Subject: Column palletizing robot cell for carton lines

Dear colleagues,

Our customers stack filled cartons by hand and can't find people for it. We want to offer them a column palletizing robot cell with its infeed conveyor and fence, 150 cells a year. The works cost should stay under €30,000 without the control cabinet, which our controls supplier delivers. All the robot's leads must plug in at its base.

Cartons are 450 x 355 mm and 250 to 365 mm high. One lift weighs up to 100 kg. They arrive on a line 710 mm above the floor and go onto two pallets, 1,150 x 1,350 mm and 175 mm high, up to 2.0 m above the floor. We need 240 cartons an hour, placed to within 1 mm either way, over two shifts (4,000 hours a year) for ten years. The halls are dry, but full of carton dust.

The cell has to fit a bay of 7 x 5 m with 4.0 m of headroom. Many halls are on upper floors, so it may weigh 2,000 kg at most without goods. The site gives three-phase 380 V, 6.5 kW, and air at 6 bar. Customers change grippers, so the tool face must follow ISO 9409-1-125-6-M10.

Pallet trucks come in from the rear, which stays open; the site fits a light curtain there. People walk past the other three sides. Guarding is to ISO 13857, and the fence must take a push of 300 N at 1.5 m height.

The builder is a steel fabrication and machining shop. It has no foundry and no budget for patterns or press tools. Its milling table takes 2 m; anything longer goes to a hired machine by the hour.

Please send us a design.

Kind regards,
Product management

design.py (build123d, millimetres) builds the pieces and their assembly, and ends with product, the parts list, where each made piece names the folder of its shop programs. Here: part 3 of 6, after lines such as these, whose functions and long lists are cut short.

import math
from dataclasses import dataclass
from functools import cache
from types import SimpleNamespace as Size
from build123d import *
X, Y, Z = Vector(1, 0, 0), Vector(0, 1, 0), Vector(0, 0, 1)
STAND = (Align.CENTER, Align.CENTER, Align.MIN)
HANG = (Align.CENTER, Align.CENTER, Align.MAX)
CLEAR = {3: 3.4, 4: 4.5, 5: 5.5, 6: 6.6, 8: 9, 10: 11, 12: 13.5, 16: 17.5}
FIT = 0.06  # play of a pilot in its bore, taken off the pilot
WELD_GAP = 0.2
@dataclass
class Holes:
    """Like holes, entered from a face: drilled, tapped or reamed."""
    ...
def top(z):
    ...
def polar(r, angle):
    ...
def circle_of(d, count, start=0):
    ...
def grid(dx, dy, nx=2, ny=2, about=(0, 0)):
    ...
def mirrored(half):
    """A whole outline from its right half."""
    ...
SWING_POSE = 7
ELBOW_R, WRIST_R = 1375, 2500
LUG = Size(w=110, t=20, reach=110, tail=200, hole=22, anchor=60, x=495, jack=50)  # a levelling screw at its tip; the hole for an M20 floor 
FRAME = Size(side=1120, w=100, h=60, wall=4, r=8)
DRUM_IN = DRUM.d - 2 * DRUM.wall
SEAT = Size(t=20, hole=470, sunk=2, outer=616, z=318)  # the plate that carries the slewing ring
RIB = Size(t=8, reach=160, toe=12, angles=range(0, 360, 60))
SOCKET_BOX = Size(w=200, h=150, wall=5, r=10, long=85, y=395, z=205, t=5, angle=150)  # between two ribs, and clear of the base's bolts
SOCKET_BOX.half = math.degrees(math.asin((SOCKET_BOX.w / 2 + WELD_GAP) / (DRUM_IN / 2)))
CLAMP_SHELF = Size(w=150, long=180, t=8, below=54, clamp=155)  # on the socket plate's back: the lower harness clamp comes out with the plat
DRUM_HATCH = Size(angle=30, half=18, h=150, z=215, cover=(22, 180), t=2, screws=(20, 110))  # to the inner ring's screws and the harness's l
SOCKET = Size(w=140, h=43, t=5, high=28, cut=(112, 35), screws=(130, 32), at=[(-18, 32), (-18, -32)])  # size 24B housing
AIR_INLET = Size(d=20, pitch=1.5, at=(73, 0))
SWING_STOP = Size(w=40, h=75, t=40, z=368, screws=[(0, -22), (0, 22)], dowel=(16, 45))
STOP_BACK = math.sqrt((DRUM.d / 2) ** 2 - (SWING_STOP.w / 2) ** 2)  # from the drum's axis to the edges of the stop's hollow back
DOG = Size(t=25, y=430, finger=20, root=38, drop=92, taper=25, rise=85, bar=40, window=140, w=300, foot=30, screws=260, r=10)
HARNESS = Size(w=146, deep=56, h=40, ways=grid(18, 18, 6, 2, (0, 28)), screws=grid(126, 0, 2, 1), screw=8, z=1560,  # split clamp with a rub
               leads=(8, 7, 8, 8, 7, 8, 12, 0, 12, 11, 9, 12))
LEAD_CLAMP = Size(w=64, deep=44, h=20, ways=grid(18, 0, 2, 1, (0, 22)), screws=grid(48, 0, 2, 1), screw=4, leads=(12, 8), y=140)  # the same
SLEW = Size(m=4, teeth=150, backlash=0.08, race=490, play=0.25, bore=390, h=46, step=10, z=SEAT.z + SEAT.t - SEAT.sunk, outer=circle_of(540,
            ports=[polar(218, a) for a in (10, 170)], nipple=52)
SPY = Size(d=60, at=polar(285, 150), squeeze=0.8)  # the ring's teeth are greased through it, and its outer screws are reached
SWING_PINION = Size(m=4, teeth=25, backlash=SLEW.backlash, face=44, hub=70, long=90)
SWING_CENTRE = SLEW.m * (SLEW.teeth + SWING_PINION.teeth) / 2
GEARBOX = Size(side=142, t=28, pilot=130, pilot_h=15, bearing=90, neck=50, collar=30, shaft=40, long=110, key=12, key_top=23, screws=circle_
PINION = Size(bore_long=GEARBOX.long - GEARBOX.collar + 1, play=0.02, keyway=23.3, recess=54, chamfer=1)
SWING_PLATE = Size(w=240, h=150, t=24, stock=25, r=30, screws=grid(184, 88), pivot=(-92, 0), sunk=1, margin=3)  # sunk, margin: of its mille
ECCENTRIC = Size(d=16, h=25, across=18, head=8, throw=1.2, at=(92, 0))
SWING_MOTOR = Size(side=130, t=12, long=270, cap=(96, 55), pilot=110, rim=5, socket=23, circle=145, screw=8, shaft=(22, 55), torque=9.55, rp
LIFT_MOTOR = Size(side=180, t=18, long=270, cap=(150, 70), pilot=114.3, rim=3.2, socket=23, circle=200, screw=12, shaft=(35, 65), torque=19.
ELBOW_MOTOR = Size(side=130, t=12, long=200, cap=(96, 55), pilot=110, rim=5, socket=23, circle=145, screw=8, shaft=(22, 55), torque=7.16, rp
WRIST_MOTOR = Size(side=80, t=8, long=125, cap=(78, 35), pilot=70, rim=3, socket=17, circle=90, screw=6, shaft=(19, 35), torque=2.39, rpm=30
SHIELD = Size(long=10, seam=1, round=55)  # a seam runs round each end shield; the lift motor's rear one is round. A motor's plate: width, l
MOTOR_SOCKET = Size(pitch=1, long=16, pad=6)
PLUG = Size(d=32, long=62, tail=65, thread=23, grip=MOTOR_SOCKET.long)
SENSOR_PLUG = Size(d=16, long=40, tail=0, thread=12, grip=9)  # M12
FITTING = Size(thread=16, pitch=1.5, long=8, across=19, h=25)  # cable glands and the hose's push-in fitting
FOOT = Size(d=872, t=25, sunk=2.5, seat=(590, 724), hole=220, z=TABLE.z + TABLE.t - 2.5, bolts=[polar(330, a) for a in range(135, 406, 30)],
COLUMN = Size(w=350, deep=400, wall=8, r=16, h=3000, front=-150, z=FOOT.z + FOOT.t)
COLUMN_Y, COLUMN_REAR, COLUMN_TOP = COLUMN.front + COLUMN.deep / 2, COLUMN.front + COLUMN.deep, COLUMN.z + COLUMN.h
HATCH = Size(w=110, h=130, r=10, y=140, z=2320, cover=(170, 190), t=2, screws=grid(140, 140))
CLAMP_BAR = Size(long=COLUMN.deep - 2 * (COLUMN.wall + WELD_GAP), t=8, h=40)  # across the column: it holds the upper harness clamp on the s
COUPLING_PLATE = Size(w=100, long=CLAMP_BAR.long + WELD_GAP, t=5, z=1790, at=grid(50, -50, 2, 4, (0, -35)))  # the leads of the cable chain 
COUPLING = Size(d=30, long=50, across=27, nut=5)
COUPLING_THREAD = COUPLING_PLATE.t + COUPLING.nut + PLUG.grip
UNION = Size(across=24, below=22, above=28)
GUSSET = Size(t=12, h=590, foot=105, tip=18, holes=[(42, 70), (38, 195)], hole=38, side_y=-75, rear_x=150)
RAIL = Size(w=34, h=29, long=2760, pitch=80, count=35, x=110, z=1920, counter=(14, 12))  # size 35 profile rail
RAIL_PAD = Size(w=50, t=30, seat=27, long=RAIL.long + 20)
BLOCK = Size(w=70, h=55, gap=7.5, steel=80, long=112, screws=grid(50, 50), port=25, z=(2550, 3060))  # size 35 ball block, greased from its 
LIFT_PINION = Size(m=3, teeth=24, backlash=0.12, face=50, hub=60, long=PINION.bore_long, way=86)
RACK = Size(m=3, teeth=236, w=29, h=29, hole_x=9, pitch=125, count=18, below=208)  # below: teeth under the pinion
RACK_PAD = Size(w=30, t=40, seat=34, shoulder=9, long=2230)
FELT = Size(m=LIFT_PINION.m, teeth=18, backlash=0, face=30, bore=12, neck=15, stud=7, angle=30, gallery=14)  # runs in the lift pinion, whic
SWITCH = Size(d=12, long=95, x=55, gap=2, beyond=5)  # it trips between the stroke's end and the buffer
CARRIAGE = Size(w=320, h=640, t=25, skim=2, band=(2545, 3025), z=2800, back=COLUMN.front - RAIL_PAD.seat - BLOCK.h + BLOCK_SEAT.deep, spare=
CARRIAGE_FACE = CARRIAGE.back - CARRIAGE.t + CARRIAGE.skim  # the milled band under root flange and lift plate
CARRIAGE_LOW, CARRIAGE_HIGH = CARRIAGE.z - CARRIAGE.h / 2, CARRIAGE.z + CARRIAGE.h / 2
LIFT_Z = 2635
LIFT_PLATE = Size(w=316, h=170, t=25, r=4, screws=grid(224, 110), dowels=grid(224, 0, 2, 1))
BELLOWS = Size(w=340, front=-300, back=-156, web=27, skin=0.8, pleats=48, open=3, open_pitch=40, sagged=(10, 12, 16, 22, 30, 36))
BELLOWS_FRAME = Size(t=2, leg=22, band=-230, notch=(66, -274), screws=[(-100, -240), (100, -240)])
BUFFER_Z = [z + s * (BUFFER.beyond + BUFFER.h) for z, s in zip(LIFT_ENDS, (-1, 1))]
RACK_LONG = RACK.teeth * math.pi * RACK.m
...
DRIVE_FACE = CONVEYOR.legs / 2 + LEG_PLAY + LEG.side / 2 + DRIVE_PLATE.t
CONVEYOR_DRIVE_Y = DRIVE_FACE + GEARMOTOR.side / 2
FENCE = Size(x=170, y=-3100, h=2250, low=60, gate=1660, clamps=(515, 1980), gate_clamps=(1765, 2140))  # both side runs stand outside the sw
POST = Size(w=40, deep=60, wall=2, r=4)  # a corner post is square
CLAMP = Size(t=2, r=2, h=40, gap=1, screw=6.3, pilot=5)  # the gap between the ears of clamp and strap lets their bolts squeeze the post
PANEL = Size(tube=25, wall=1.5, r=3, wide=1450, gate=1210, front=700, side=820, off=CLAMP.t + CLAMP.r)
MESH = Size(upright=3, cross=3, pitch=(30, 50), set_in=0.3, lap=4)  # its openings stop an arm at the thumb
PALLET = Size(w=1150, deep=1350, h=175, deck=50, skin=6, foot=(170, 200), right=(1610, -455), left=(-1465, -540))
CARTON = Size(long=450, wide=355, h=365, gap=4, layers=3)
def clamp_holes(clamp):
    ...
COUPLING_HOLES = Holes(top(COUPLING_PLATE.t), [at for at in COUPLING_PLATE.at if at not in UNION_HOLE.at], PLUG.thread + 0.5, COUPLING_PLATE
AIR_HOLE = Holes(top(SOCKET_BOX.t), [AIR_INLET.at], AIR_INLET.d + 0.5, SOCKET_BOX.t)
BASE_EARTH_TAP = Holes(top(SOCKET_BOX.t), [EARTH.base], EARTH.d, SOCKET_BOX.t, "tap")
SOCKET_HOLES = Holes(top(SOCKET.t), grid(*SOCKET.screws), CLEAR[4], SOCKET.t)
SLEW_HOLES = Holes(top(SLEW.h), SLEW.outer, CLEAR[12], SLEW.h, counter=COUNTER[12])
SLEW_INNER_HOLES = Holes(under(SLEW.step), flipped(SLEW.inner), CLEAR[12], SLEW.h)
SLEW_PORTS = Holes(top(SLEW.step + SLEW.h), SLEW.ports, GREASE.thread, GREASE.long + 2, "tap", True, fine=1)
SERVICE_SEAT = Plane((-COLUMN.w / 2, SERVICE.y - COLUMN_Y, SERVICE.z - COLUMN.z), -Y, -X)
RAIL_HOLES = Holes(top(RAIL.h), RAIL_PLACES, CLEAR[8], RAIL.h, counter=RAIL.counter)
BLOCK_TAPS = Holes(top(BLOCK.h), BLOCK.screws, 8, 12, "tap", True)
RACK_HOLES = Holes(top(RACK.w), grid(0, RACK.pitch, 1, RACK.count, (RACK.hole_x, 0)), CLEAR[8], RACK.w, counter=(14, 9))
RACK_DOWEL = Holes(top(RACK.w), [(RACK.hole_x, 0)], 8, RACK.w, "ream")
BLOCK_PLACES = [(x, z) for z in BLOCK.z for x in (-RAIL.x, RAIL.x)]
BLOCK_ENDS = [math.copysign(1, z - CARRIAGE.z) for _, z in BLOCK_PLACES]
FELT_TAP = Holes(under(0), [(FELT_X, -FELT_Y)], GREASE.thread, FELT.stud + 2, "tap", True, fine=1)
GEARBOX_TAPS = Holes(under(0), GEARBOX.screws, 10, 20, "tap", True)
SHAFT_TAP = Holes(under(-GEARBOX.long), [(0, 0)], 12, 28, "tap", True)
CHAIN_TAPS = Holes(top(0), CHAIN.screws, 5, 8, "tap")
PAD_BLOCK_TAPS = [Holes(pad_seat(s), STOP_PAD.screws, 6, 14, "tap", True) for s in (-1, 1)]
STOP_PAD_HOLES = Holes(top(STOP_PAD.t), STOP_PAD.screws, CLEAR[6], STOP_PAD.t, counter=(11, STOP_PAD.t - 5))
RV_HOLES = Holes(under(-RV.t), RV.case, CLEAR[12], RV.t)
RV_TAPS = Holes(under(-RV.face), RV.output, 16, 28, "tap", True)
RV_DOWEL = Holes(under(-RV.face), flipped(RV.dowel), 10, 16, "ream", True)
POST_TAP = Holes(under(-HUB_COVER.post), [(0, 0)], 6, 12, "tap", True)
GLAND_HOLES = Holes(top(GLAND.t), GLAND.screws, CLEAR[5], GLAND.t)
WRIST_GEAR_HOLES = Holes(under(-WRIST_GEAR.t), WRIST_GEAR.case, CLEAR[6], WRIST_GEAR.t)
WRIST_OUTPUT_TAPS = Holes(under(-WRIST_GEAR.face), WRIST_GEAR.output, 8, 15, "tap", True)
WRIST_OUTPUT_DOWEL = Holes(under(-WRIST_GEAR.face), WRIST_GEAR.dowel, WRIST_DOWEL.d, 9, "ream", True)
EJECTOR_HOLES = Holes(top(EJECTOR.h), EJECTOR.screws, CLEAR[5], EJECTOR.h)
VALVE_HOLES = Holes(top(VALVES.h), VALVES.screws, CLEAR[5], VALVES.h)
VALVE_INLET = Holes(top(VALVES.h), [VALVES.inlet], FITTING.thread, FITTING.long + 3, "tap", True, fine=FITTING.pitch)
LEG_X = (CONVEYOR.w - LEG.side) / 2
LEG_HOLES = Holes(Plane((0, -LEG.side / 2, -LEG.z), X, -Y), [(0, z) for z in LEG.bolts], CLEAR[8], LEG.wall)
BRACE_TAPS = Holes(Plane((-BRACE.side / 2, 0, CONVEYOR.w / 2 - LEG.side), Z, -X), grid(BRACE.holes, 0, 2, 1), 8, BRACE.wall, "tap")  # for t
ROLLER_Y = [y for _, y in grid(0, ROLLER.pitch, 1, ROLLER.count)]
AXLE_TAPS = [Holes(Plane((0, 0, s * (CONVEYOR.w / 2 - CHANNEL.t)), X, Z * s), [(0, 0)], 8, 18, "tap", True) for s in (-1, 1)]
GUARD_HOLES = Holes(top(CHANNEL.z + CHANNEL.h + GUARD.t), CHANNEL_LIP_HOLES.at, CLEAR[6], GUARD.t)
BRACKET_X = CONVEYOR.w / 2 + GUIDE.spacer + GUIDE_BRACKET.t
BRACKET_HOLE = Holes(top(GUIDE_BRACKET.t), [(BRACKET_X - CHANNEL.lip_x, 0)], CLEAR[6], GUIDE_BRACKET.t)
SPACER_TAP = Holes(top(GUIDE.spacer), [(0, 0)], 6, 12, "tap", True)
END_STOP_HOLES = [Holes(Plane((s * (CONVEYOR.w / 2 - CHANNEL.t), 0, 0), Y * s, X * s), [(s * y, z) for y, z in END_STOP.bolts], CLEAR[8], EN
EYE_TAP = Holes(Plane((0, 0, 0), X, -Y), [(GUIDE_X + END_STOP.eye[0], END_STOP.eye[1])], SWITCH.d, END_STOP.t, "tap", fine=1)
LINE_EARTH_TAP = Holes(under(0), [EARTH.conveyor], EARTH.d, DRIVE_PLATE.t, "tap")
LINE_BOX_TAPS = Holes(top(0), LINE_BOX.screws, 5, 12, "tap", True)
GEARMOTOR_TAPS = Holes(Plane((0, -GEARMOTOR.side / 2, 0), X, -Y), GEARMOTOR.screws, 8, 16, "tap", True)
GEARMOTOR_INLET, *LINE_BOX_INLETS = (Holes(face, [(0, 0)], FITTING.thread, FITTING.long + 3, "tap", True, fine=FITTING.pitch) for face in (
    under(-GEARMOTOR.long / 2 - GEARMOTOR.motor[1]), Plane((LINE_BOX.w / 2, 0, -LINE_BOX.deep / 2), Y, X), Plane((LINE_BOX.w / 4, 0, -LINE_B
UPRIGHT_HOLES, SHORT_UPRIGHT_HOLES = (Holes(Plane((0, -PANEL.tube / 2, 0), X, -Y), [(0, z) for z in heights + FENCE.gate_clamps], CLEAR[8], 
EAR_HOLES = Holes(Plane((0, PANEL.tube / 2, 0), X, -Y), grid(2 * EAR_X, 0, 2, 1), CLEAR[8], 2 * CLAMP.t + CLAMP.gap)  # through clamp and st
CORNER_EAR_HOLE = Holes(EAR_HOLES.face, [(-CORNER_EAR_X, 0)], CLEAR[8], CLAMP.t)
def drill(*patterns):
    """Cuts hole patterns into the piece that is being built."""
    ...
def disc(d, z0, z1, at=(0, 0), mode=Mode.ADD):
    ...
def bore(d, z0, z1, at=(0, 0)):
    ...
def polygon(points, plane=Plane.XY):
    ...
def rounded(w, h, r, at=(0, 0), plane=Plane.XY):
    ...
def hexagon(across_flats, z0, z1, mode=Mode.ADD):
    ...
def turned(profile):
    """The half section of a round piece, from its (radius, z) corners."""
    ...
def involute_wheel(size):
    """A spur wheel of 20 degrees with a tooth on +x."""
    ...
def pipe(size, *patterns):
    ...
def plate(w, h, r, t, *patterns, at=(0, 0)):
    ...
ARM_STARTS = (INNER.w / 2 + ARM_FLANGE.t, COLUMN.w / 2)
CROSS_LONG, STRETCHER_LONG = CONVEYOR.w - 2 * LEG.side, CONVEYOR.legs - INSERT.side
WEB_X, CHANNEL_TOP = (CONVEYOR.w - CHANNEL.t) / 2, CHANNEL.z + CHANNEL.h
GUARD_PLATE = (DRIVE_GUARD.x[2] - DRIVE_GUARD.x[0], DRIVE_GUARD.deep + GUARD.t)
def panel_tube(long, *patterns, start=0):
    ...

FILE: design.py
def make_panel_upright():
    return panel_tube(FENCE.h - FENCE.low, UPRIGHT_HOLES, start=FENCE.low)


def make_short_upright():
    return panel_tube(FENCE.h - FENCE.gate, SHORT_UPRIGHT_HOLES, start=FENCE.gate)


def make_wide_rail():
    return panel_tube(PANEL.wide - 2 * PANEL.tube)


def make_gate_rail():
    return panel_tube(PANEL.gate - 2 * PANEL.tube)


def make_front_rail():
    return panel_tube(PANEL.front - 2 * PANEL.tube)


def make_side_rail():
    return panel_tube(PANEL.side - 2 * PANEL.tube)


# ================================================================ bought parts, drawn to their catalogue sizes
SCREW_HEADS = {  # diameter or width across flats, height, key
    "ISO4762": {4: (7, 4, 3), 5: (8.5, 5, 4), 6: (10, 6, 5), 8: (13, 8, 6), 10: (16, 10, 8), 12: (18, 12, 10), 16: (24, 16, 14)},
    "ISO7380": {4: (7.6, 2.2, 2.5), 5: (9.5, 2.75, 3), 6: (10.5, 3.3, 4), 8: (14, 4.4, 5)},
    "ISO10642": {12: (26.9, 7.44, 8)}, "ISO7045": {3: (5.6, 2.4, 2)}, "ISO4017": {8: (13, 5.3, 0), 16: (24, 10, 0)}, "TAPPING": {6.3: (12, 5.2, 4)}}
NUTS = {  # thread, width across flats, height, and height over a nylon ring
    "ISO4032 M16": (16, 24, 14.8, 0), "ISO4035 M12x1": (12, 18, 6, 0), "ISO4035 M20x1.5": (20, 30, 10, 0), "ISO7040 M6": (6, 10, 5.2, 7), "ISO7040 M8": (8, 13, 6.8, 9.2)}
WASHERS = {5: (10, 5.3, 1), 8: (16, 8.4, 1.6), 10: (20, 10.5, 2), 12: (24, 13, 2.5), 16: (30, 17, 3)}  # ISO 7089: diameter, hole, thickness


@cache
def make_screw(standard, d, long):
    head, high, key = SCREW_HEADS[standard][d]
    crown = 0 if standard == "ISO10642" else high
    with BuildPart() as screw:
        disc(d, -long, 0)
        if standard == "ISO4017":
            hexagon(head, 0, high)
        elif standard == "ISO4762":
            disc(head, 0, high)
        elif standard == "ISO10642":
            Cone(d / 2, head / 2, high, align=HANG)
        else:
            revolve(turned([(0, 0), (head / 2, 0), (head / 2, 0.2 * high), (0.38 * head, 0.7 * high), (0.26 * head, high), (0, high)]), Axis.Z)
        if key:
            hexagon(key, crown - 0.6 * high, crown, Mode.SUBTRACT)
    return screw.part


def make_nut(standard):
    d, across_flats, high, ring = NUTS[standard]
    with BuildPart() as nut:
        hexagon(across_flats, 0, high)
        if ring:
            disc(0.9 * across_flats, high, ring)
        bore(d, 0, max(high, ring))
    return nut.part


def make_grease_fitting(nipple, extension=0):
    with BuildPart() as fitting:
        disc(GREASE.thread, -GREASE.long, 0)
        hexagon(13, 0, extension + 5)
        if nipple:
            revolve(turned([(r, extension + z) for r, z in ((0, 5), (4, 5), (2.4, 10), (3.25, 12), (2, 14), (0, 14))]), Axis.Z)
    return fitting.part


def make_felt_axle():
    """Hollow: the grease leaves by a cross hole inside the felt."""
    f = FELT
    end, middle = f.neck + f.face + FIT, f.neck + f.face / 2
    with BuildPart() as axle:
        disc(GREASE.thread, -f.stud, 0)
        hexagon(17, 0, f.neck - FIT)
        disc(f.bore - FIT, 0, end)
        disc(f.bore + 6, end, end + 2)
        bore(4, -f.stud, middle + 3)
        with Locations((0, 0, middle)):
            Cylinder(1.5, f.bore, rotation=(90, 0, 0), mode=Mode.SUBTRACT)
    return axle.part


def make_felt_pinion():
    with BuildPart() as felt:
        extrude(Pos(0, 0, FELT.neck) * involute_wheel(FELT), FELT.face, dir=Z)
        bore(FELT.bore, FELT.neck, FELT.neck + FELT.face)
    return felt.part


def make_fitting(way):
    with BuildPart() as fitting:
        disc(FITTING.thread, -FITTING.long, 0)
        hexagon(FITTING.across, 0, 6)
        disc(FITTING.across, 6, FITTING.h)
        chamfer(fitting.edges().group_by(Axis.Z)[-1], 2)
        bore(way, -FITTING.long, FITTING.h)
    return fitting.part


def make_cable_clamp(size):
    with BuildPart() as clamp:
        extrude(rounded(size.w, size.deep, 3, (0, size.deep / 2)), size.h / 2, both=True)
        for at, d in zip(size.ways, size.leads):
            if d:
                bore(d, -size.h / 2, size.h / 2, at)
        drill(clamp_holes(size))
    return clamp.part


def make_lead_coupling():
    """Its shoulder lies under the coupling plate; nut and plug share its thread."""
    with BuildPart() as coupling:
        disc(COUPLING.d, -COUPLING.long, 0)
        chamfer(coupling.edges().group_by(Axis.Z)[0], 5)
        disc(PLUG.thread, 0, COUPLING_THREAD)
    return coupling.part


def make_coupling_nut():
    with BuildPart() as nut:
        hexagon(COUPLING.across, 0, COUPLING.nut)
        bore(PLUG.thread, 0, COUPLING.nut)
    return nut.part


def make_hose_union():
    with BuildPart() as union:
        hexagon(UNION.across, -UNION.below, 0)
        disc(AIR_INLET.d, 0, UNION.above)
        bore(12, -UNION.below, UNION.above)
    return union.part


def make_gland_insert(ways):
    g = GLAND_INSERT
    with BuildPart() as insert:
        disc(CABLE_WAY, -g.below, GLAND.seat)
        chamfer(insert.edges().group_by(Axis.Z)[0], 1)
        disc(g.d, GLAND.seat, GLAND.t + g.squeeze)
        for (x, y), d in ways.items():
            bore(d, -g.below, GLAND.h, (x * LANE, y * LANE))
    return insert.part


def make_spy_plug():
    with BuildPart() as plug:
        disc(SPY.d + 8, 0, 3)
        disc(SPY.d + 2 * SPY.squeeze, -12, 0)
        bore(SPY.d - 6, -12, 0)
    return plug.part


def make_stop_pad():
    return plate(STOP_PAD.w, STOP_PAD.h, 2, STOP_PAD.t, STOP_PAD_HOLES)


def make_ring(d, hole, t):
    return pipe(Size(d=d, wall=(d - hole) / 2, h=t))


def make_dowel(d, long):
    with BuildPart() as dowel:
        disc(d, 0, long)
        chamfer(dowel.edges().filter_by(GeomType.CIRCLE), d / 10)
    return dowel.part


def make_o_ring(hole):
    with BuildPart() as ring:
        Torus((hole + SEAL.cord) / 2, SEAL.cord / 2)
    return ring.part


def make_base_socket(*contacts, pins=False):
    """contacts: places and diameter of each kind. Where the cabinet's cable is live, the base has the pins."""
    with BuildPart() as socket:
        extrude(rounded(SOCKET.w, SOCKET.h, 4), SOCKET.t)
        extrude(rounded(SOCKET.cut[0] + 8, SOCKET.h, 5), SOCKET.high)
        extrude(rounded(SOCKET.cut[0] - 8, SOCKET.cut[1] - 8, 3), -3 * SOCKET.t)
        extrude(rounded(*SOCKET.cut, 3, plane=top(SOCKET.high)), -10, mode=Mode.SUBTRACT)
        with Locations((0, SOCKET.cut[1] / 2, SOCKET.high)):
            Box(8, 6, 10, align=HANG)  # key
        for places, d in contacts:
            with Locations(top(SOCKET.high - 10)), Locations(*places):
                Cylinder(d / 2, 8, align=STAND if pins else HANG, mode=Mode.ADD if pins else Mode.SUBTRACT)
        drill(SOCKET_HOLES)
    return socket.part


def make_air_inlet():
    with BuildPart() as inlet:
        disc(AIR_INLET.d, -20, 0)
        hexagon(24, 0, 10)
        disc(14, 10, 36)
        bore(9, -20, 36)
    return inlet.part


def raceway(play):
    r, z, a = SLEW.race / 2, (SLEW.step + SLEW.h) / 2, 11 + play
    return turned([(r - a, z), (r, z - a), (r + a, z), (r, z + a)])


def make_slewing_ring_outer():
    with BuildPart() as ring:
        extrude(involute_wheel(SLEW), SLEW.h)
        bore(SLEW.race, 0, SLEW.h)
        revolve(raceway(FIT), Axis.Z, mode=Mode.SUBTRACT)
        drill(SLEW_HOLES)
    return ring.part


def make_slewing_ring_inner():
    with BuildPart() as ring:
        disc(SLEW.race - FIT, SLEW.step, SLEW.step + SLEW.h)
        revolve(raceway(0), Axis.Z)  # the crossed rollers
        bore(SLEW.bore, 0, SLEW.step + SLEW.h)
        drill(SLEW_INNER_HOLES, SLEW_PORTS)
    return ring.part


def motor_holes(m):
    return Holes(top(m.t), circle_of(m.circle, 4, 45), CLEAR[m.screw], m.t)


def motor_taps(m, z):
    return Holes(top(z), circle_of(m.circle, 4, 45), m.screw, 2 * m.screw + 2, "tap", True)


def motor_sockets(m):
    """The seats of the power plug and the encoder plug."""
    return [Plane((m.side / 2 + MOTOR_SOCKET.pad, 0, m.long - 35), Y, X), Plane((m.cap[0] / 2 + MOTOR_SOCKET.pad, 0, m.long + m.cap[1] / 2), Y, X)]


def rotor_steps(m):
    """Magnet rotor, brake disc and encoder disc, as diameter, from, to."""
    return [(0.5 * m.side, 0.15 * m.long, 0.68 * m.long), (0.62 * m.side, 0.82 * m.long, 0.86 * m.long), (0.5 * m.cap[0], m.long + 10, m.long + 13)]


def make_motor(m):
    notch = m.circle / 2 / math.sqrt(2) - m.screw * 0.75 - 3.5
    square, right = (m.long - SHIELD.round, Y) if m is LIFT_MOTOR else (m.long, -Y)
    with BuildPart() as motor:
        with BuildSketch():
            RectangleRounded(m.side, m.side, m.side / 16)
        extrude(amount=square)
        for z in (m.t + SHIELD.long, square - SHIELD.long):
            with BuildSketch(top(z)):
                Rectangle(m.side + 2, m.side + 2)
                Rectangle(m.side - 2 * SHIELD.seam, m.side - 2 * SHIELD.seam, mode=Mode.SUBTRACT)
            extrude(amount=SHIELD.seam, mode=Mode.SUBTRACT)
        extrude(rounded(*m.plate[:2], 2, plane=Plane(right * m.side / 2 + Z * m.plate[2], X, right)), 1)
        if m is LIFT_MOTOR:
            disc(m.side - 6, square, m.long)
            fillet(motor.edges().group_by(Axis.Z)[-1], 8)
        if m is WRIST_MOTOR:
            extrude(rounded(m.cap[0], m.cap[0], m.side / 4, plane=top(m.long)), m.cap[1])
        else:
            disc(m.cap[0], m.long, m.long + m.cap[1])
        chamfer(motor.edges().group_by(Axis.Z)[-1], m.side / 26)
        for at in grid(2 * notch + m.side, 2 * notch + m.side):
            extrude(rounded(m.side, m.side, m.screw + 2, at, top(m.t)), m.long + m.cap[1], mode=Mode.SUBTRACT)
        disc(m.pilot - FIT, -m.rim, 0)
        for seat in motor_sockets(m):
            with Locations(seat):
                Box(*([m.side / 4 + 4] * 2), 14, align=HANG)
                Cylinder(m.socket / 2, MOTOR_SOCKET.long, align=STAND)
        if m is LIFT_MOTOR:
            with Locations((m.side / 2 + 22, 0, m.long / 2 - 20)):
                Torus(20, 6, rotation=(90, 0, 0))  # eye bolt
        bore(0.6 * m.cap[0], m.long + m.cap[1] - SHIELD.seam, m.long + m.cap[1])  # the sunk field in the encoder's cover
        bore(m.shaft[0], -m.rim, m.long + 16)
        for d, z0, z1 in rotor_steps(m):
            bore(d + 1, z0 - 0.5, z1 + 0.5)
        drill(motor_holes(m))
    return motor.part


def shaft_key(m, play=0, mode=Mode.ADD):
    d, long = m.shaft
    with Locations((0, 0, 2 - long)):
        Box(d / 2 + 2.5 + 4 * play, round(d / 3.5) + play, long - 12 + 200 * play, align=(Align.MIN, Align.CENTER, Align.MIN), mode=mode)


def make_rotor(m):
    with BuildPart() as rotor:
        disc(m.shaft[0] - FIT / 2, -m.shaft[1], m.long + 15)
        for step in rotor_steps(m):
            disc(*step)
        shaft_key(m)
    return rotor.part


def input_steps(m, low):
    """A reducer's input, from the motor's flange: hub, neck, sun gear."""
    hub = -m.shaft[1] - 6
    return [(m.shaft[0] + 22, hub, -10), (m.shaft[0] - 4, low + 16, hub), (m.shaft[0] + 2, low, low + 16)]


def input_room(m, z, low):
    for d, z0, z1 in input_steps(m, low):
        bore(d + FIT, z + z0 - FIT, z + z1 + FIT)


def make_reducer_input(m, low):
    with BuildPart() as sun:
        for step in input_steps(m, low):
            disc(*step)
        bore(m.shaft[0], -m.shaft[1] - 1, 0)
        shaft_key(m, FIT, Mode.SUBTRACT)
    return sun.part


def motor_seat(m, z):
    bore(m.pilot, z - m.rim - 1, z)
    bore(m.shaft[0] + 16, z - 10, z)
    drill(motor_taps(m, z))


SUN_LOW = 25  # where a planetary gearbox's sun meets its carrier, above the flange


def make_gearbox(m):
    g, adapter = GEARBOX, m.gearbox - 45
    with BuildPart() as case:
        extrude(rounded(g.side, g.side, 6), g.t)
        disc(g.side - 1, g.t, adapter)
        extrude(rounded(m.side * 0.7 + 24, m.side * 0.7 + 24, 10, plane=top(adapter - 20)), 20)
        extrude(rounded(m.side, m.side, m.side / 16, plane=top(adapter)), m.gearbox - adapter)
        disc(g.pilot - FIT, -g.pilot_h, 0)
        bore(g.neck + FIT, -g.pilot_h, 0)
        bore(g.bearing + FIT, -FIT, SUN_LOW)
        input_room(m, m.gearbox, SUN_LOW - m.gearbox)
        motor_seat(m, m.gearbox)
        drill(GEARBOX_TAPS)
    return case.part


def make_gearbox_output():
    g = GEARBOX
    with BuildPart() as shaft:
        disc(g.bearing, 0, SUN_LOW - 0.5)
        disc(g.neck, -g.collar, 0)
        disc(g.shaft - PINION.play, -g.long, -g.collar)
        with Locations((0, 0, 5 - g.long)):
            Box(g.key_top, g.key - FIT / 2, 70, align=(Align.MIN, Align.CENTER, Align.MIN))
        drill(SHAFT_TAP)
    return shaft.part


ELBOW_MOTOR_Z = CUP_RING.t + ADAPTER.h  # above the reducer's flange
ELBOW_INPUT_LOW = -ELBOW_MOTOR_Z - 28
WRIST_INPUT_LOW = -WRIST_GEAR.up + 8


def make_elbow_reducer():
    with BuildPart() as case:
        disc(RV.d, -RV.t, 0)
        disc(RV.pilot - FIT, 0, RV.up)
        disc(RV.body, -RV.down, -RV.t)
        bore(RV.out + FIT, -RV.down, RV.up)
        for z in (-RV.down + 8, 0):
            bore(RV.out + 12 + FIT, z - FIT, z + 10 + FIT)
        drill(RV_HOLES)
    return case.part


def make_elbow_reducer_output():
    with BuildPart() as carrier:
        disc(RV.out, -RV.face, RV.up - 1)
        for z in (-RV.down + 8, 0):
            disc(RV.out + 12, z, z + 10)  # main bearings
        disc(RV.spigot - FIT, -RV.face - 6, -RV.face)
        input_room(ELBOW_MOTOR, ELBOW_MOTOR_Z, ELBOW_INPUT_LOW)
        drill(RV_TAPS, RV_DOWEL)
    return carrier.part


def make_wrist_reducer():
    g = WRIST_GEAR
    with BuildPart() as case:
        disc(g.d, -g.t, 0)
        disc(g.pilot - FIT, -g.down, g.high)
        disc(g.body, 0, g.up)
        bore(g.carrier + FIT, -g.down, 8)
        for z in g.bearings:
            bore(g.carrier + 12 + FIT, z - FIT, z + 10 + FIT)
        input_room(WRIST_MOTOR, g.up, WRIST_INPUT_LOW)
        motor_seat(WRIST_MOTOR, g.up)
        drill(WRIST_GEAR_HOLES)
    return case.part


def make_wrist_reducer_output():
    g = WRIST_GEAR
    with BuildPart() as carrier:
        disc(g.out - FIT, -g.face, -g.down)
        disc(g.carrier, -g.down, 7.5)
        for z in g.bearings:
            disc(g.carrier + 12, z, z + 10)  # main bearings
        drill(WRIST_OUTPUT_TAPS, WRIST_OUTPUT_DOWEL)
    return carrier.part


def make_plug(size):
    with BuildPart() as plug:
        disc(size.d, 0, size.long)
        chamfer(plug.edges().group_by(Axis.Z)[-1], min(5, size.d / 4))
        if size.tail:
            with Locations(Plane.YZ * Pos(0, size.long - size.d / 2)):
                Cylinder(size.d / 2 - 5.5, size.tail, align=STAND)
        bore(size.thread, 0, size.grip + 1)
    return plug.part


def rail_section(play):
    w, h = RAIL.w / 2 + play, RAIL.h + play
    half = [(w, 0), (w, 7), (w - 5, 12), (w - 5, 17), (w, 22), (w, h - 3), (w - 3, h)]
    return polygon(mirrored(half), Plane.XZ)


def make_rail():
    with BuildPart() as rail:
        extrude(rail_section(0), RAIL.long / 2, both=True)
        drill(RAIL_HOLES)
    return rail.part


def make_block():
    with BuildPart() as block:
        with Locations((0, 0, BLOCK.gap)):
            Box(BLOCK.w, BLOCK.steel, BLOCK.h - BLOCK.gap, align=STAND)
            Box(BLOCK.w - 2, BLOCK.long, BLOCK.h - BLOCK.gap - 2, align=STAND)  # end caps with their seals
        extrude(rail_section(FIT), BLOCK.long / 2, both=True, mode=Mode.SUBTRACT)
        drill(BLOCK_TAPS, Holes(top(BLOCK.h), [(0, BLOCK.port)], 5, 6))
    return block.part


def make_rack():
    p, line, slope = math.pi * RACK.m, RACK.h - RACK.m, math.tan(math.radians(20))
    flank = [(line + up, p / 4 + LIFT_PINION.backlash / 2 + up * slope) for up in (-1.25 * RACK.m, RACK.m)]
    tooth = flank + [(x, p - y) for x, y in reversed(flank)]
    teeth = [(x, y + k * p - RACK_LONG / 2) for k in range(RACK.teeth) for x, y in tooth]
    with BuildPart() as rack:
        extrude(polygon([(0, -RACK_LONG / 2), (flank[0][0], -RACK_LONG / 2), *teeth, (flank[0][0], RACK_LONG / 2), (0, RACK_LONG / 2)]), RACK.w)
        drill(RACK_HOLES, RACK_DOWEL)
    return rack.part


def make_buffer(d, h, stud, long):
    with BuildPart() as buffer:
        disc(d, 0, h)
        fillet(buffer.edges().group_by(Axis.Z)[-1], d / 8)
        disc(stud, -long, 0)
    return buffer.part


def make_sensor(long):
    """A threaded barrel, from its sensing face back."""
    with BuildPart() as sensor:
        disc(SWITCH.d, -long, 0)
    return sensor.part


def make_grommet(d, wall, blind=False):
    with BuildPart() as grommet:
        disc(d, -wall, 0)
        disc(d + 3.5, 0, 2)
        disc(d + 2, -wall - 2, -wall)
        bore(d - 3, -wall - 2, 0 if blind else 2)
    return grommet.part


def make_edging(way, wall):
    """A rubber U round the edge of a window."""
    def outline(more, z):
        return rounded(way.w + 2 * more, way.h + 2 * more, way.r + more, plane=top(z))

    with BuildPart() as edging:
        extrude(outline(0, -wall), wall)
        for z, more in ((0, 1.75), (-wall - 2, 1)):
            extrude(outline(more, z), 2)
        extrude(outline(-1.5, -wall - 2), wall + 4, mode=Mode.SUBTRACT)
    return edging.part


def make_gland():
    with BuildPart() as gland:
        extrude(rounded(GLAND.side, GLAND.side, 8), GLAND.t)
        disc(GLAND.d, 0, GLAND.h)
        chamfer(gland.edges().group_by(Axis.Z)[-1], 3)
        bore(CABLE_WAY, 0, GLAND.h)
        bore(SLEEVE.thread, GLAND.seat, GLAND.h)
        drill(GLAND_HOLES)
    return gland.part


def make_sleeve(conduit):
    with BuildPart() as sleeve:
        disc(SLEEVE.d, 0, SLEEVE.collar)
        disc(conduit.d + 2 * SLEEVE.wall, 0, conduit.sleeve)
        chamfer(sleeve.edges().group_by(Axis.Z)[-1], 3)
        disc(SLEEVE.thread, GLAND.t - GLAND.h, 0)
        bore(conduit.d + 1, GLAND.t - GLAND.h, conduit.sleeve)
    return sleeve.part


def make_hub_post():
    with BuildPart() as post:
        hexagon(HUB_COVER.across, -HUB_COVER.post, 0)
        disc(6, 0, 10)
        drill(POST_TAP)
    return post.part


def make_guide_spacer():
    with BuildPart() as spacer:
        hexagon(13, 0, GUIDE.spacer)
        disc(6, -8, 0)
        drill(SPACER_TAP)
    return spacer.part


def make_bellows(pitches):
    """Three-sided pleats, open toward the column; the closer they lie, the deeper they fold."""
    b, heights = BELLOWS, [0]
    for pitch in pitches:
        heights += [heights[-1] + pitch / 2, heights[-1] + pitch]

    def section(k):
        fold = math.sqrt(b.web ** 2 - (pitches[k // 2] / 2) ** 2) if k % 2 else 0
        x, y = b.w / 2 - fold, b.front + fold
        corners = [(-x, b.back), (-x, y), (x, y), (x, b.back), (x - b.skin, b.back), (x - b.skin, y + b.skin), (b.skin - x, y + b.skin), (b.skin - x, b.back)]
        return polygon(corners, top(heights[k]))

    with BuildPart() as bellows:
        loft([section(k) for k in range(len(heights))], ruled=True)
    return bellows.part

def chain_joints():
    """The pins of the cable chain, from the moving end to the fixed one: place and outward direction."""
    c = CHAIN
    down = [(Vector(c.y, c.z + k * c.link), Vector(-1, 0)) for k in range(c.moving - 1, 0, -1)]
    bend = [(Vector(c.y + c.r, c.z) + out * c.r, out) for out in (Vector(polar(1, 180 + 180 * k / c.bend)) for k in range(c.bend + 1))]
    return down + bend + [(Vector(CHAIN_FIXED_Y, c.z + k * c.link), Vector(1, 0)) for k in range(1, c.fixed)]


def make_cable_chain():
    c, joints = CHAIN, chain_joints()

    def band(half):
        """Each link's lid meets the next one's in a shallow groove."""
        sides = []
        for s in (1, -1):
            side = []
            for k, (at, out) in enumerate(joints):
                along = Vector(-out.Y, out.X)
                steps = [(0, 0)] if k in (0, len(joints) - 1) else [(-3, 0), (0, 2), (3, 0)]
                side += [at + along * a + out * (s * (half - dent)) for a, dent in steps]
            sides.append(side[::s])
        return polygon(sides[0] + sides[1], Plane.YZ)

    with BuildPart() as chain:
        extrude(band(c.t / 2), c.w / 2, both=True)
        extrude(band(c.t / 2 - c.wall), c.w / 2 - c.wall, both=True, mode=Mode.SUBTRACT)
        with Locations(Plane.YZ.offset(c.w / 2), Plane.YZ.offset(-c.w / 2)), Locations(*[at for at, _ in joints[1:-1]], *[at - Y * c.pin for at, _ in (joints[0], joints[-1])]):
            Cylinder(c.pin / 2, 2 * c.wall)
    return chain.part


def make_chain_end():
    """The last link, with eyes for the chain's pins, threaded bushes in the side that lies on the tab, and a comb that the cables are tied to."""
    c, align = CHAIN, (Align.CENTER, Align.MAX, Align.MAX)
    with BuildPart() as end:
        Box(c.w + 2 * c.wall, c.link + 2 * c.pin, c.t, align=align)
        with Locations((0, -c.link)):
            Box(c.w + FIT, 2 * c.pin, c.t, align=align, mode=Mode.SUBTRACT)
        with Locations((0, -c.link - c.pin, -c.t / 2)):
            Cylinder((c.pin + FIT) / 2, 2 * c.w, rotation=(0, 90, 0), mode=Mode.SUBTRACT)
        with Locations((0, 0, -c.wall)):
            Box(c.w - 2 * c.wall, c.link, c.t - 2 * c.wall, align=align, mode=Mode.SUBTRACT)
        with Locations(*CHAIN_TAPS.at):
            Cylinder(CHAIN_TAPS.d, CHAIN_TAPS.depth, align=HANG)
        with Locations((0, -4, -c.wall)):
            Box(c.w - 2 * c.wall, 4, 5, align=(Align.CENTER, Align.MIN, Align.MAX))
        with Locations(*[(x, 0, -c.wall - 1) for x, _ in grid(c.comb[1], 0, c.comb[0], 1)]):
            Box(5, c.comb[2], 4, align=(Align.CENTER, Align.MIN, Align.MAX))
            with Locations((0, c.comb[2])):
                Box(9, 4, 4, align=align)
        drill(CHAIN_TAPS)
    return end.part


def make_ejector():
    e = EJECTOR
    with BuildPart() as ejector:
        extrude(rounded(e.w, e.deep, 4), e.h)
        disc(36, e.h, e.h + 90, (-22, 0))  # silencer
        bore(e.seal + 2 * SEAL.wide, 0, SEAL.deep)
        disc(e.seal, 0, SEAL.deep)
        bore(e.port, 0, e.h / 2)
        drill(EJECTOR_HOLES)
    return ejector.part


def make_valves():
    with BuildPart() as valves:
        extrude(rounded(VALVES.w, VALVES.deep, 3), VALVES.h)
        for at in VALVES.coils:  # solenoids for suction and blow-off, with their sockets
            extrude(rounded(30, 20, 2, at, top(VALVES.h)), VALVES.coil)
            disc(SENSOR_PLUG.thread, VALVES.h + VALVES.coil, VALVES.h + VALVES.coil + SENSOR_PLUG.grip, at)
        drill(VALVE_HOLES, VALVE_INLET)
    return valves.part


def make_vacuum_switch():
    with BuildPart() as switch:
        disc(VACUUM_SWITCH.thread, -12, 0)
        hexagon(17, 0, 8)
        disc(VACUUM_SWITCH.d, 8, VACUUM_SWITCH.h)
        disc(SENSOR_PLUG.thread, VACUUM_SWITCH.h, VACUUM_SWITCH.h + SENSOR_PLUG.grip)
    return switch.part


def make_leveller():
    with BuildPart() as foot:
        revolve(turned([(0, 0), (LEVELLER.d / 2, 0), (LEVELLER.d / 2, 8), (18, 22), (0, 22)]), Axis.Z)
        hexagon(24, 22, 38)
        disc(LEVELLER.stem, 22, LEVELLER.h)
        drill(Holes(top(22), LEVELLER.anchors, LEVELLER.hole, 22))
    return foot.part


def sprocket(z):
    disc(ROLLER.sprocket, z - ROLLER.chain[0] / 2, z + ROLLER.chain[0] / 2)


def make_roller():
    end, hub = CONVEYOR.w / 2 - CHANNEL.t - 5, GUARD.inner + 5
    with BuildPart() as roller:
        disc(ROLLER.d, -end, hub)
        disc(36, hub, end)
        for z in ROLLER.rows:
            sprocket(z)
        bore(ROLLER.d - 3, 20 - end, hub - 20)
        bore(ROLLER.axle + FIT, -end, end)
    return roller.part


def make_roller_axle():
    end = CONVEYOR.w / 2 - CHANNEL.t
    with BuildPart() as axle:
        disc(ROLLER.axle, -end, end)
        for s in (-1, 1):
            disc(ROLLER.axle + 5, s * end, s * (end - 4.7))
        drill(*AXLE_TAPS)
    return axle.part


def make_roller_chain(centres):
    with BuildPart() as chain:
        with BuildSketch():
            SlotCenterToCenter(centres, ROLLER.sprocket + 2 * ROLLER.chain[1])
            SlotCenterToCenter(centres, ROLLER.sprocket, mode=Mode.SUBTRACT)
        extrude(amount=ROLLER.chain[0] / 2, both=True)
    return chain.part


def make_gear_motor():
    g = GEARMOTOR
    with BuildPart() as case:
        Box(g.side + 20, g.side, g.long)
        disc(g.motor[0], -g.long / 2 - g.motor[1], -g.long / 2)
        bore(20 + FIT, 0, g.long / 2)
        bore(40 + FIT, -FIT, 20 + FIT)
        drill(GEARMOTOR_TAPS, GEARMOTOR_INLET)
    return case.part


def make_line_box():
    b = LINE_BOX
    with BuildPart() as box:
        extrude(rounded(b.w, b.h, 6), -b.deep)
        disc(44, -b.deep - 25, -b.deep, (-b.w / 4, 0))  # socket for the cabinet's cable
        bore(36, -b.deep - 25, -b.deep - 5, (-b.w / 4, 0))
        drill(LINE_BOX_TAPS, *LINE_BOX_INLETS)
    return box.part


def make_gear_motor_output():
    row = ROLLER.rows[0] - GEARMOTOR.x
    with BuildPart() as shaft:
        disc(40, 0, 20)
        disc(20, 0, row + 10)
        sprocket(row)
    return shaft.part


def make_mesh(width, low):
    """Welded wire mesh: upright wires on the rails, cross wires over them."""
    m, long, y = MESH, FENCE.h - low - PANEL.tube / 2, -(PANEL.tube + MESH.upright) / 2
    reach = width / 2 - PANEL.tube + m.lap
    uprights = grid(m.pitch[0], 0, int((width - 2 * PANEL.tube - m.pitch[0]) // m.pitch[0]) + 1, 1)
    crosses = grid(0, m.pitch[1], 1, int((long - m.pitch[1]) // m.pitch[1]) + 1, (y - (m.upright + m.cross) / 2 + m.set_in, (FENCE.h + low) / 2))
    return Compound([Solid.make_cylinder(m.upright / 2, long, Plane((x, y, low + PANEL.tube / 4))) for x, _ in uprights]
                    + [Solid.make_cylinder(m.cross / 2, 2 * reach, Plane((-reach, *at), Y, X)) for at in crosses])


def make_pallet():
    p = PALLET
    feet = grid((p.w - p.foot[0]) / 2, (p.deep - p.foot[1]) / 2, 3, 3)
    with BuildPart() as pallet:
        extrude(rounded(p.w, p.deep, 25, plane=top(p.h)), -p.deck)
        extrude(rounded(p.w - 2 * p.skin, p.deep - 2 * p.skin, 20, plane=top(p.h - p.skin)), -p.deck, mode=Mode.SUBTRACT)
        for at in feet:
            extrude(rounded(*p.foot, 25, at), p.h - p.skin)
            extrude(rounded(*(w - 2 * p.skin for w in p.foot), 20, at), p.h - p.skin, mode=Mode.SUBTRACT)
    return pallet.part


def make_carton():
    with BuildPart() as carton:
        Box(CARTON.long, CARTON.wide, CARTON.h, align=STAND)
        chamfer(carton.edges(), 4)
        with Locations((0, 0, CARTON.h)):
            Box(CARTON.long, 3, 3, align=HANG, mode=Mode.SUBTRACT)  # where the flaps meet
    return carton.part


# ================================================================ where things stand
SWING, HERE, FLIP = Rot(0, 0, SWING_POSE), Location(), Rot(180, 0, 0)
TURNING = ("column", "swing pinion", "swing rotor", "carriage", "lift pinion", "felt pinion", "lift rotor", "outer link", "elbow rotor", "gripper", "wrist rotor")


def seat(at, z, x=X):
    return Location(Plane(at, x, z))


def front(x, y, z):
    return seat((x, y, z), -Y)


def heads(places, *patterns):
    """Where the screws of these patterns bear, on a piece that stands at each of the places."""
    return [p * h.face.location * Pos(*at, -h.counter[1] if h.counter else 0) for p in many(places) for h in patterns for at in h.at]


def many(things):
    return things if isinstance(things, list) else [things]


def behind(places, grip):
    """Where the nuts bear, for screws that bear at these places."""
    return [p * Pos(0, 0, -grip) * FLIP for p in many(places)]


def both_sides(place, tap):
    """The two mouths of a hole that is tapped through."""
    return heads(place, tap) + behind(heads(place, tap), tap.depth)


def swung(v):
    return Vector(v).rotate(Axis.Z, SWING_POSE)


BEAMS = [Rot(0, 0, 90 * k) * front((FRAME.side - FRAME.w) / 2, 0, LUG.t + FRAME.h / 2) for k in range(4)]
LUGS = [Rot(0, 0, turn) * Pos(s * LUG.x, -FRAME.side / 2 - LUG.reach) for turn in (0, 180) for s in (-1, 1)]
RIBS = [Rot(0, 0, a) * seat((DRUM_IN / 2 - WELD_GAP, RIB.t / 2, SEAT.z), -Y, -X) for a in RIB.angles]
SOCKET_PLATE_AT = Rot(0, 0, SOCKET_BOX.angle) * seat((SOCKET_BOX.y + SOCKET_BOX.long, 0, SOCKET_BOX.z), X, Y)
DRUM_COVER_AT = Pos(0, 0, DRUM_HATCH.z)
SOCKETS = [SOCKET_PLATE_AT * Pos(*at, SOCKET_BOX.t) for at in SOCKET.at]
AIR_INLET_AT = heads(SOCKET_PLATE_AT, AIR_HOLE)[0]
SWING_STOP_AT = front(0, -STOP_BACK, SWING_STOP.z)
DOG_AT = front(0, DOG.y + DOG.t, COLUMN.z)
CLAMP_SHELF_AT = SOCKET_PLATE_AT * seat((0, -CLAMP_SHELF.below - CLAMP_SHELF.t, 0), Y)
CLAMP_BAR_AT = seat((HARNESS.deep / 2 + CLAMP_BAR.t, COLUMN_Y, HARNESS.z), -X, -Y)
HARNESS_AT = [SOCKET_PLATE_AT * Pos(0, -CLAMP_SHELF.below, -CLAMP_SHELF.clamp), seat((HARNESS.deep / 2, 0, HARNESS.z), -Z, -Y)]
COUPLING_PLATE_AT = Pos(0, 0, COUPLING_PLATE.z)
COUPLINGS = [COUPLING_PLATE_AT * Pos(*at) for at in COUPLING_HOLES.at]
FOOT_AT = Pos(0, 0, FOOT.z)
COLUMN_AT = Pos(0, COLUMN_Y, COLUMN.z)
SERVICE_AT = COLUMN_AT * SERVICE_SEAT.location
GUSSETS = [seat((s * COLUMN.w / 2, GUSSET.side_y + s * GUSSET.t / 2, COLUMN.z), Y * -s, X * s) for s in (1, -1)] + [seat((s * GUSSET.rear_x - GUSSET.t / 2, COLUMN_REAR, COLUMN.z), X, Y) for s in (1, -1)]
RAIL_PADS = [front(-RAIL.x, COLUMN.front, RAIL.z), front(RAIL.x, COLUMN.front, RAIL.z) * Rot(0, 0, 180)]
RAILS = [p * Pos(0, 0, RAIL_PAD.seat) for p in RAIL_PADS]
RACK_AT = front(RACK_BACK, COLUMN.front - RACK_PAD.seat, RACK_Z)
BUFFER_SEATS = [Pos(0, 0, z) * Rot(0, turn, 0) for z, turn in zip(BUFFER_Z, (0, 180))]
SWITCHES = [front(SWITCH.x, CARRIAGE.back + SWITCH.gap, z) for z in SWITCH_Z]
HATCH_AT = seat((COLUMN.w / 2, HATCH.y, HATCH.z), X, Y)
SWING_PLATE_AT = Pos(0, SWING_CENTRE, COLUMN.z - SWING_PLATE.sunk)
ECCENTRIC_AT = SWING_PLATE_AT * Pos(*ECCENTRIC.at)
SWING_GEARBOX_AT = SWING_PLATE_AT * Pos(0, 0, SWING_PLATE.t)
SWING_MESH = Rot(0, 0, 90 + SLEW.teeth / SWING_PINION.teeth * ((SWING_POSE + 90) % (360 / SLEW.teeth)))
SWING_MOTOR_AT = SWING_GEARBOX_AT * Pos(0, 0, SWING_MOTOR.gearbox)
ON_SHAFT, SHAFT_END = Pos(0, 0, -GEARBOX.collar) * FLIP, Pos(0, 0, -GEARBOX.collar - PINION.bore_long) * FLIP
CARRIAGE_AT = front(0, CARRIAGE.back, CARRIAGE.z)
BLOCKS = [front(x, COLUMN.front - RAIL_PAD.seat, z) * Rot(0, 0, 180 * (s < 0)) for (x, z), s in zip(BLOCK_PLACES, BLOCK_ENDS)]
FELT_AT = heads(CARRIAGE_AT, FELT_TAP)[0]
STRIPS = [seat((s * CARRIAGE.w / 2, CARRIAGE.back - CARRIAGE.t / 2, CARRIAGE.z), X * s, Y) for s in (1, -1)]
FIXED_FRAMES = [Pos(0, 0, COLUMN.z), Pos(0, 0, COLUMN_TOP) * Rot(0, 180, 0)]
MOVING_FRAMES = [Pos(0, 0, CARRIAGE_LOW) * Rot(0, 180, 0), Pos(0, 0, CARRIAGE_HIGH)]
LOWER_BELLOWS, UPPER_BELLOWS = CARRIAGE_LOW - COLUMN.z - 2 * BELLOWS_FRAME.t, COLUMN_TOP - CARRIAGE_HIGH - 2 * BELLOWS_FRAME.t
PACKED, HANGING = BELLOWS.pleats - BELLOWS.open, BELLOWS.pleats - len(BELLOWS.sagged)
LIFT_PLATE_AT = front(0, CARRIAGE_FACE, LIFT_Z)
LIFT_GEARBOX_AT = LIFT_PLATE_AT * Pos(0, 0, LIFT_PLATE.t)
LIFT_MOTOR_AT = LIFT_GEARBOX_AT * Pos(0, 0, LIFT_MOTOR.gearbox) * Rot(0, 0, -90)
ROOT_AT, INNER_AT = front(0, CARRIAGE_FACE, ROOT.z), front(0, ROOT_FACE, INNER.z)
FLARES = [seat((s * INNER.w / 2, ROOT_FACE, FLARE.z + FLARE.t * (s > 0)), Z * -s, X * s) for s in (1, -1)]
KEEL_AT = front(0, ROOT_FACE, INNER.z - (INNER.h + KEEL.h) / 2)
ARM_FLANGE_AT = seat((INNER.w / 2, ARM_Y[0], CHAIN_ARM.z[0]), X, Y)
ARMS = [seat((x, y, z), X, Y) for x, y, z in zip(ARM_STARTS, ARM_Y, CHAIN_ARM.z)]
TABS = [seat((CHAIN.x, y + s * CHAIN.t / 2, z), Y * s, X * -s) for s, y, z in zip((-1, 1), (CHAIN.y, CHAIN_FIXED_Y), CHAIN_ENDS)]
ELBOW, WRIST = Pos(0, -ELBOW_R, 0), Pos(0, -WRIST_R, 0)
RV_AT = ELBOW * Pos(0, 0, CUP_RING.z)
PAD_BLOCK_AT = ELBOW * Pos(0, 0, INNER.z - INNER.h / 2 - ELBOW_STOP.h)
STOP_PADS = [PAD_BLOCK_AT * h.face.location for h in PAD_BLOCK_TAPS]
ADAPTER_AT = RV_AT * Pos(0, 0, CUP_RING.t)
ELBOW_MOTOR_AT = RV_AT * Pos(0, 0, ELBOW_MOTOR_Z) * Rot(0, 0, 90)
OUTER_AT = front(0, -ELBOW_R, OUTER.z)
HUB_FLOOR_AT = ELBOW * Pos(0, 0, HUB_FLOOR.z)
HUB_COVER_AT = HUB_FLOOR_AT * Pos(0, 0, -HUB_COVER.post - HUB_COVER.t)
WEB_START = math.sqrt((HUB.d / 2) ** 2 - (WEB.x - WEB.t / 2) ** 2)
WEBS = [seat((s * WEB.x + WEB.t / 2, -ELBOW_R - WEB_START, OUTER.z - OUTER.h / 2), -X, -Z) for s in (1, -1)]
WRIST_GEAR_AT = WRIST * Pos(0, 0, WRIST_FLOOR.z)
WRIST_MOTOR_AT = WRIST_GEAR_AT * Pos(0, 0, WRIST_GEAR.up) * Rot(0, 0, 90)
TOOL_AT = WRIST * Pos(0, 0, TOOL_Z)
GRIP_TOP_AT = TOOL_AT * Pos(0, 0, -GRIP_TOP.t)
WRIST_DOG_AT = TOOL_AT * Pos(0, -WRIST_DOG.r)
GLANDS = {"carriage": [Pos(0, -INNER.gland, INNER.z + INNER.h / 2)], "outer link": [Pos(0, -r, OUTER.z + OUTER.h / 2) for r in OUTER.glands], "gripper": [TOOL_AT * Pos(0, GRIP_TOP.gland)]}
CHEEKS = [WRIST * seat((s * GRIP_TOP.w / 2, 0, PAD_Z), X * s, Y * s) for s in (1, -1)]
FOOT_BARS = [p * Pos(0, 0, CHEEK.t) for p in CHEEKS]
COVERS = [WRIST * seat((0, s * GRIP_TOP.deep / 2, PAD_Z), Y * s, X * -s) for s in (-1, 1)]
CLAMP_TAB_AT = COVERS[0] * Pos(*HOSE_SLOT.at) * seat((LEAD_CLAMP.deep / 2 + CLAMP_TAB.t, 0, 0), -X, Y)
LEAD_CLAMPS = {"column": HARNESS_AT[1] * Pos(-LEAD_CLAMP.y, 0), "gripper": CLAMP_TAB_AT * front(0, CLAMP_TAB.clamp, CLAMP_TAB.t)}
CHEEK_RIBS = [p * seat((CHEEK_RIB.t / 2, RED_BAR.h, 0), -X, Z) for p in FOOT_BARS]
SHELF_GUSSETS = [GRIP_TOP_AT * seat((s * SHELF_GUSSET.x - SHELF_GUSSET.t / 2, -GRIP_TOP.deep / 2 - GRIP_COVER.t, 0), X, -Y) for s in (1, -1)]
BODY_AT = WRIST * Pos(0, 0, PAD_Z - PAD.t)
PORT_PLATE_AT = BODY_AT * Pos(0, 0, -PAD.plate)
EJECTOR_AT, VALVES_AT = (WRIST * Pos(unit.x, 0, PAD_Z) for unit in (EJECTOR, VALVES))
GRIPPER_PLUGS = [VALVES_AT * Pos(*at, VALVES.h + VALVES.coil) for at in VALVES.coils] + [WRIST * Pos(*VACUUM_SWITCH.at, PAD_Z + VACUUM_SWITCH.h)]
# Each board hangs on the inside of a cover; these are the covers' outer faces, looking in.
BOARD_BACKS = {"column": HATCH_AT * Pos(0, 0, HATCH.t) * Rot(0, 180, 0), "gripper": COVERS[1] * Pos(0, GRIP_COVER.board, GRIP_COVER.t) * Rot(0, 180, 0)}
PLUGS = {name: [at * s.location * Rot(0, 0, turn) for s in motor_sockets(m)]
         for name, m, at, turn in (("swing", SWING_MOTOR, SWING_MOTOR_AT, 0), ("lift", LIFT_MOTOR, LIFT_MOTOR_AT, 180), ("elbow", ELBOW_MOTOR, ELBOW_MOTOR_AT, 0), ("wrist", WRIST_MOTOR, WRIST_MOTOR_AT, 0))}

LINE = Pos(CONVEYOR.x, CONVEYOR.y, 0)
SIDES = [LINE, LINE * Rot(0, 0, 180)]
LEGS = [LINE * Pos(x * LEG_X, y * CONVEYOR.legs / 2 + LEG_PLAY) for x, y in ((1, -1), (1, 1), (-1, 1), (-1, -1))]
LEG_BOLTS = heads([p * Pos(0, 0, LEG.z) for p in LEGS], LEG_HOLES)
BRACES = [LINE * seat((-CROSS_LONG / 2, s * CONVEYOR.legs / 2 + LEG_PLAY, z), X, way) for s in (-1, 1) for z, way in zip(BRACE.z, (Y, -Z))]
BRACE_BOLTS = heads(BRACES[::2], BRACE_TAPS)
ROLLERS = [LINE * seat((0, y, ROLLER.z), X, Y) for y in ROLLER_Y]
ROLLER_CHAINS = [p * Pos(ROLLER.pitch / 2, 0, ROLLER.rows[k % 2]) for k, p in enumerate(ROLLERS[:-1])]
DRIVE_SPAN = Vector(0, CONVEYOR_DRIVE_Y - ROLLER_Y[-1], DRIVE_PLATE.z - ROLLER.z)
DRIVE_PLATE_AT = LINE * front(0, DRIVE_FACE, DRIVE_PLATE.z)
GEARMOTOR_AT = LINE * seat((GEARMOTOR.x, CONVEYOR_DRIVE_Y, DRIVE_PLATE.z), X, -Z)
GUARD_PLATES = [LINE * Pos(0, DRIVE_FACE + GUARD_PLATE[1] / 2) * p for p in (
    Pos(DRIVE_GUARD.x[0] + GUARD_PLATE[0] / 2, 0, DRIVE_GUARD.z[0] - GUARD.t), seat((DRIVE_GUARD.x[0], 0, DRIVE_GUARD.z[1] - GUARD_PLATE[0] / 2), -X, Z))]
LINE_BOX_AT = DRIVE_PLATE_AT * Pos(LINE_BOX.x, 0)
BRACKETS = [SIDES[1] * Pos(BRACKET_X, s * CHANNEL.lip_y, CHANNEL_TOP) * Rot(0, 0, 180) for s in (-1, 1)]
END_STOP_AT = LINE * Pos(0, END_STOP.y, END_STOP.z)
EYE_PLUG_AT = behind(heads(END_STOP_AT, EYE_TAP), EYE_LONG - SENSOR_PLUG.grip)[0]
LINE_GLANDS = heads(GEARMOTOR_AT, GEARMOTOR_INLET) + heads(LINE_BOX_AT, *LINE_BOX_INLETS)
STOP_BOLTS = [p * Pos(0, 0, CHANNEL.t) for p in heads(END_STOP_AT, *END_STOP_HOLES)]
BRACKET_BOLTS, GUARD_BOLTS = heads(BRACKETS, BRACKET_HOLE), heads(LINE, GUARD_HOLES)
EARTHS = heads(SOCKET_PLATE_AT, BASE_EARTH_TAP) + heads(DRIVE_PLATE_AT, LINE_EARTH_TAP)


def fence():
    """Posts, panels and clamps. In each one's frame the fence runs along x, and -y is outside. The left corner bay is the wider one."""
    half, corner = POST.w / 2 + PANEL.off, POST.deep / 2 + PANEL.off
    gate = PANEL.gate / 2 + half
    second = gate + PANEL.wide + 2 * half
    along = [corner + PANEL.side + half + k * (PANEL.wide + 2 * half) for k in range(3)]
    face = Pos(FENCE.x, FENCE.y)
    posts, corners, clamps, panels = [], [], [], [("gate", face)]
    for s, kind in ((1, "front"), (-1, "side")):
        bay = getattr(PANEL, kind)
        corners.append(face * Pos(s * (second + half + bay + corner), 0))
        side = corners[-1] * Rot(0, 0, 90 * s)
        panels += [("wide", face * Pos(s * (gate + second) / 2, 0)), (kind, face * Pos(s * (second + half + bay / 2), 0)), ("side", side * Pos(s * (corner + PANEL.side / 2), 0))]
        panels += [("wide", side * Pos(s * (a + b) / 2, 0)) for a, b in zip(along, along[1:])]
        run = [face * Pos(s * gate, 0), face * Pos(s * second, 0)] + [side * Pos(s * a, 0) for a in along]
        for k, post in enumerate(run):
            posts.append(post)
            for z in FENCE.clamps + FENCE.gate_clamps * (k == 0):
                free = -s if k == 0 and z < FENCE.gate else s if k == len(run) - 1 else 0  # the side that has no panel
                clamps.append((post * Pos(0, 0, z), free))
    return posts, corners, panels, clamps


POSTS, CORNERS, PANELS, CLAMPS = fence()
CORNER_POSTS = [p * Rot(0, 0, turn) for p, turn in zip(CORNERS, (0, -90))]
CORNER_CLAMPS = [p * seat((0, 0, z), up, x) for p in CORNER_POSTS for z in FENCE.clamps for up, x in ((Z, X), (-Z, -Y))]
EARS = [(ear, s != free) for p, free in CLAMPS for s, ear in zip((-1, 1), heads(p, EAR_HOLES))]  # each with whether a panel lies on it
CORNER_EARS = heads(CORNER_CLAMPS, CORNER_EAR_HOLE)
PANEL_SCREWS = [p * Pos(0, 0, PANEL.tube) for p in [ear for ear, used in EARS if used] + CORNER_EARS]
EAR_SCREWS = [ear for ear, used in EARS if not used]
CLAMP_NUTS = behind([ear for ear, _ in EARS], EAR_HOLES.depth) + behind(CORNER_EARS, CLAMP.t)


def panels_of(*kinds):
    return [(getattr(PANEL, kind), p) for kind, p in PANELS if kind in kinds]


def uprights(*kinds):
    return [p * Rot(0, 0, turn) * Pos((w - PANEL.tube) / 2, 0) for w, p in panels_of(*kinds) for turn in (180, 0)]


def rails(kind):
    heights = (FENCE.gate + PANEL.tube / 2,) if kind == "gate" else (FENCE.low + PANEL.tube / 2, (FENCE.low + FENCE.h) / 2)
    return [p * seat((PANEL.tube - w / 2, 0, z), X, Y) for w, p in panels_of(kind) for z in (*heights, FENCE.h - PANEL.tube / 2)]


def cartons():
    """Each carton as pallet, layer, x, y and whether it lies along y. The right stack's layers interlock."""
    long, wide = CARTON.long + CARTON.gap, CARTON.wide + CARTON.gap
    layer = [(s * (3 * wide - long) / 2, -long, False) for s in (-1, 1)] + [(x, y, True) for x, y in grid(wide, long, 3, 2, (0, wide / 2))]
    right = [(0, k, PALLET.right[0] + x, PALLET.right[1] + y * (-1) ** k, on_end) for k in range(CARTON.layers) for x, y, on_end in layer]
    return right + [(1, k, x, y, False) for k in range(CARTON.layers) for x, y in grid(long, wide, 2, 3, PALLET.left)]

CARTONS = cartons()
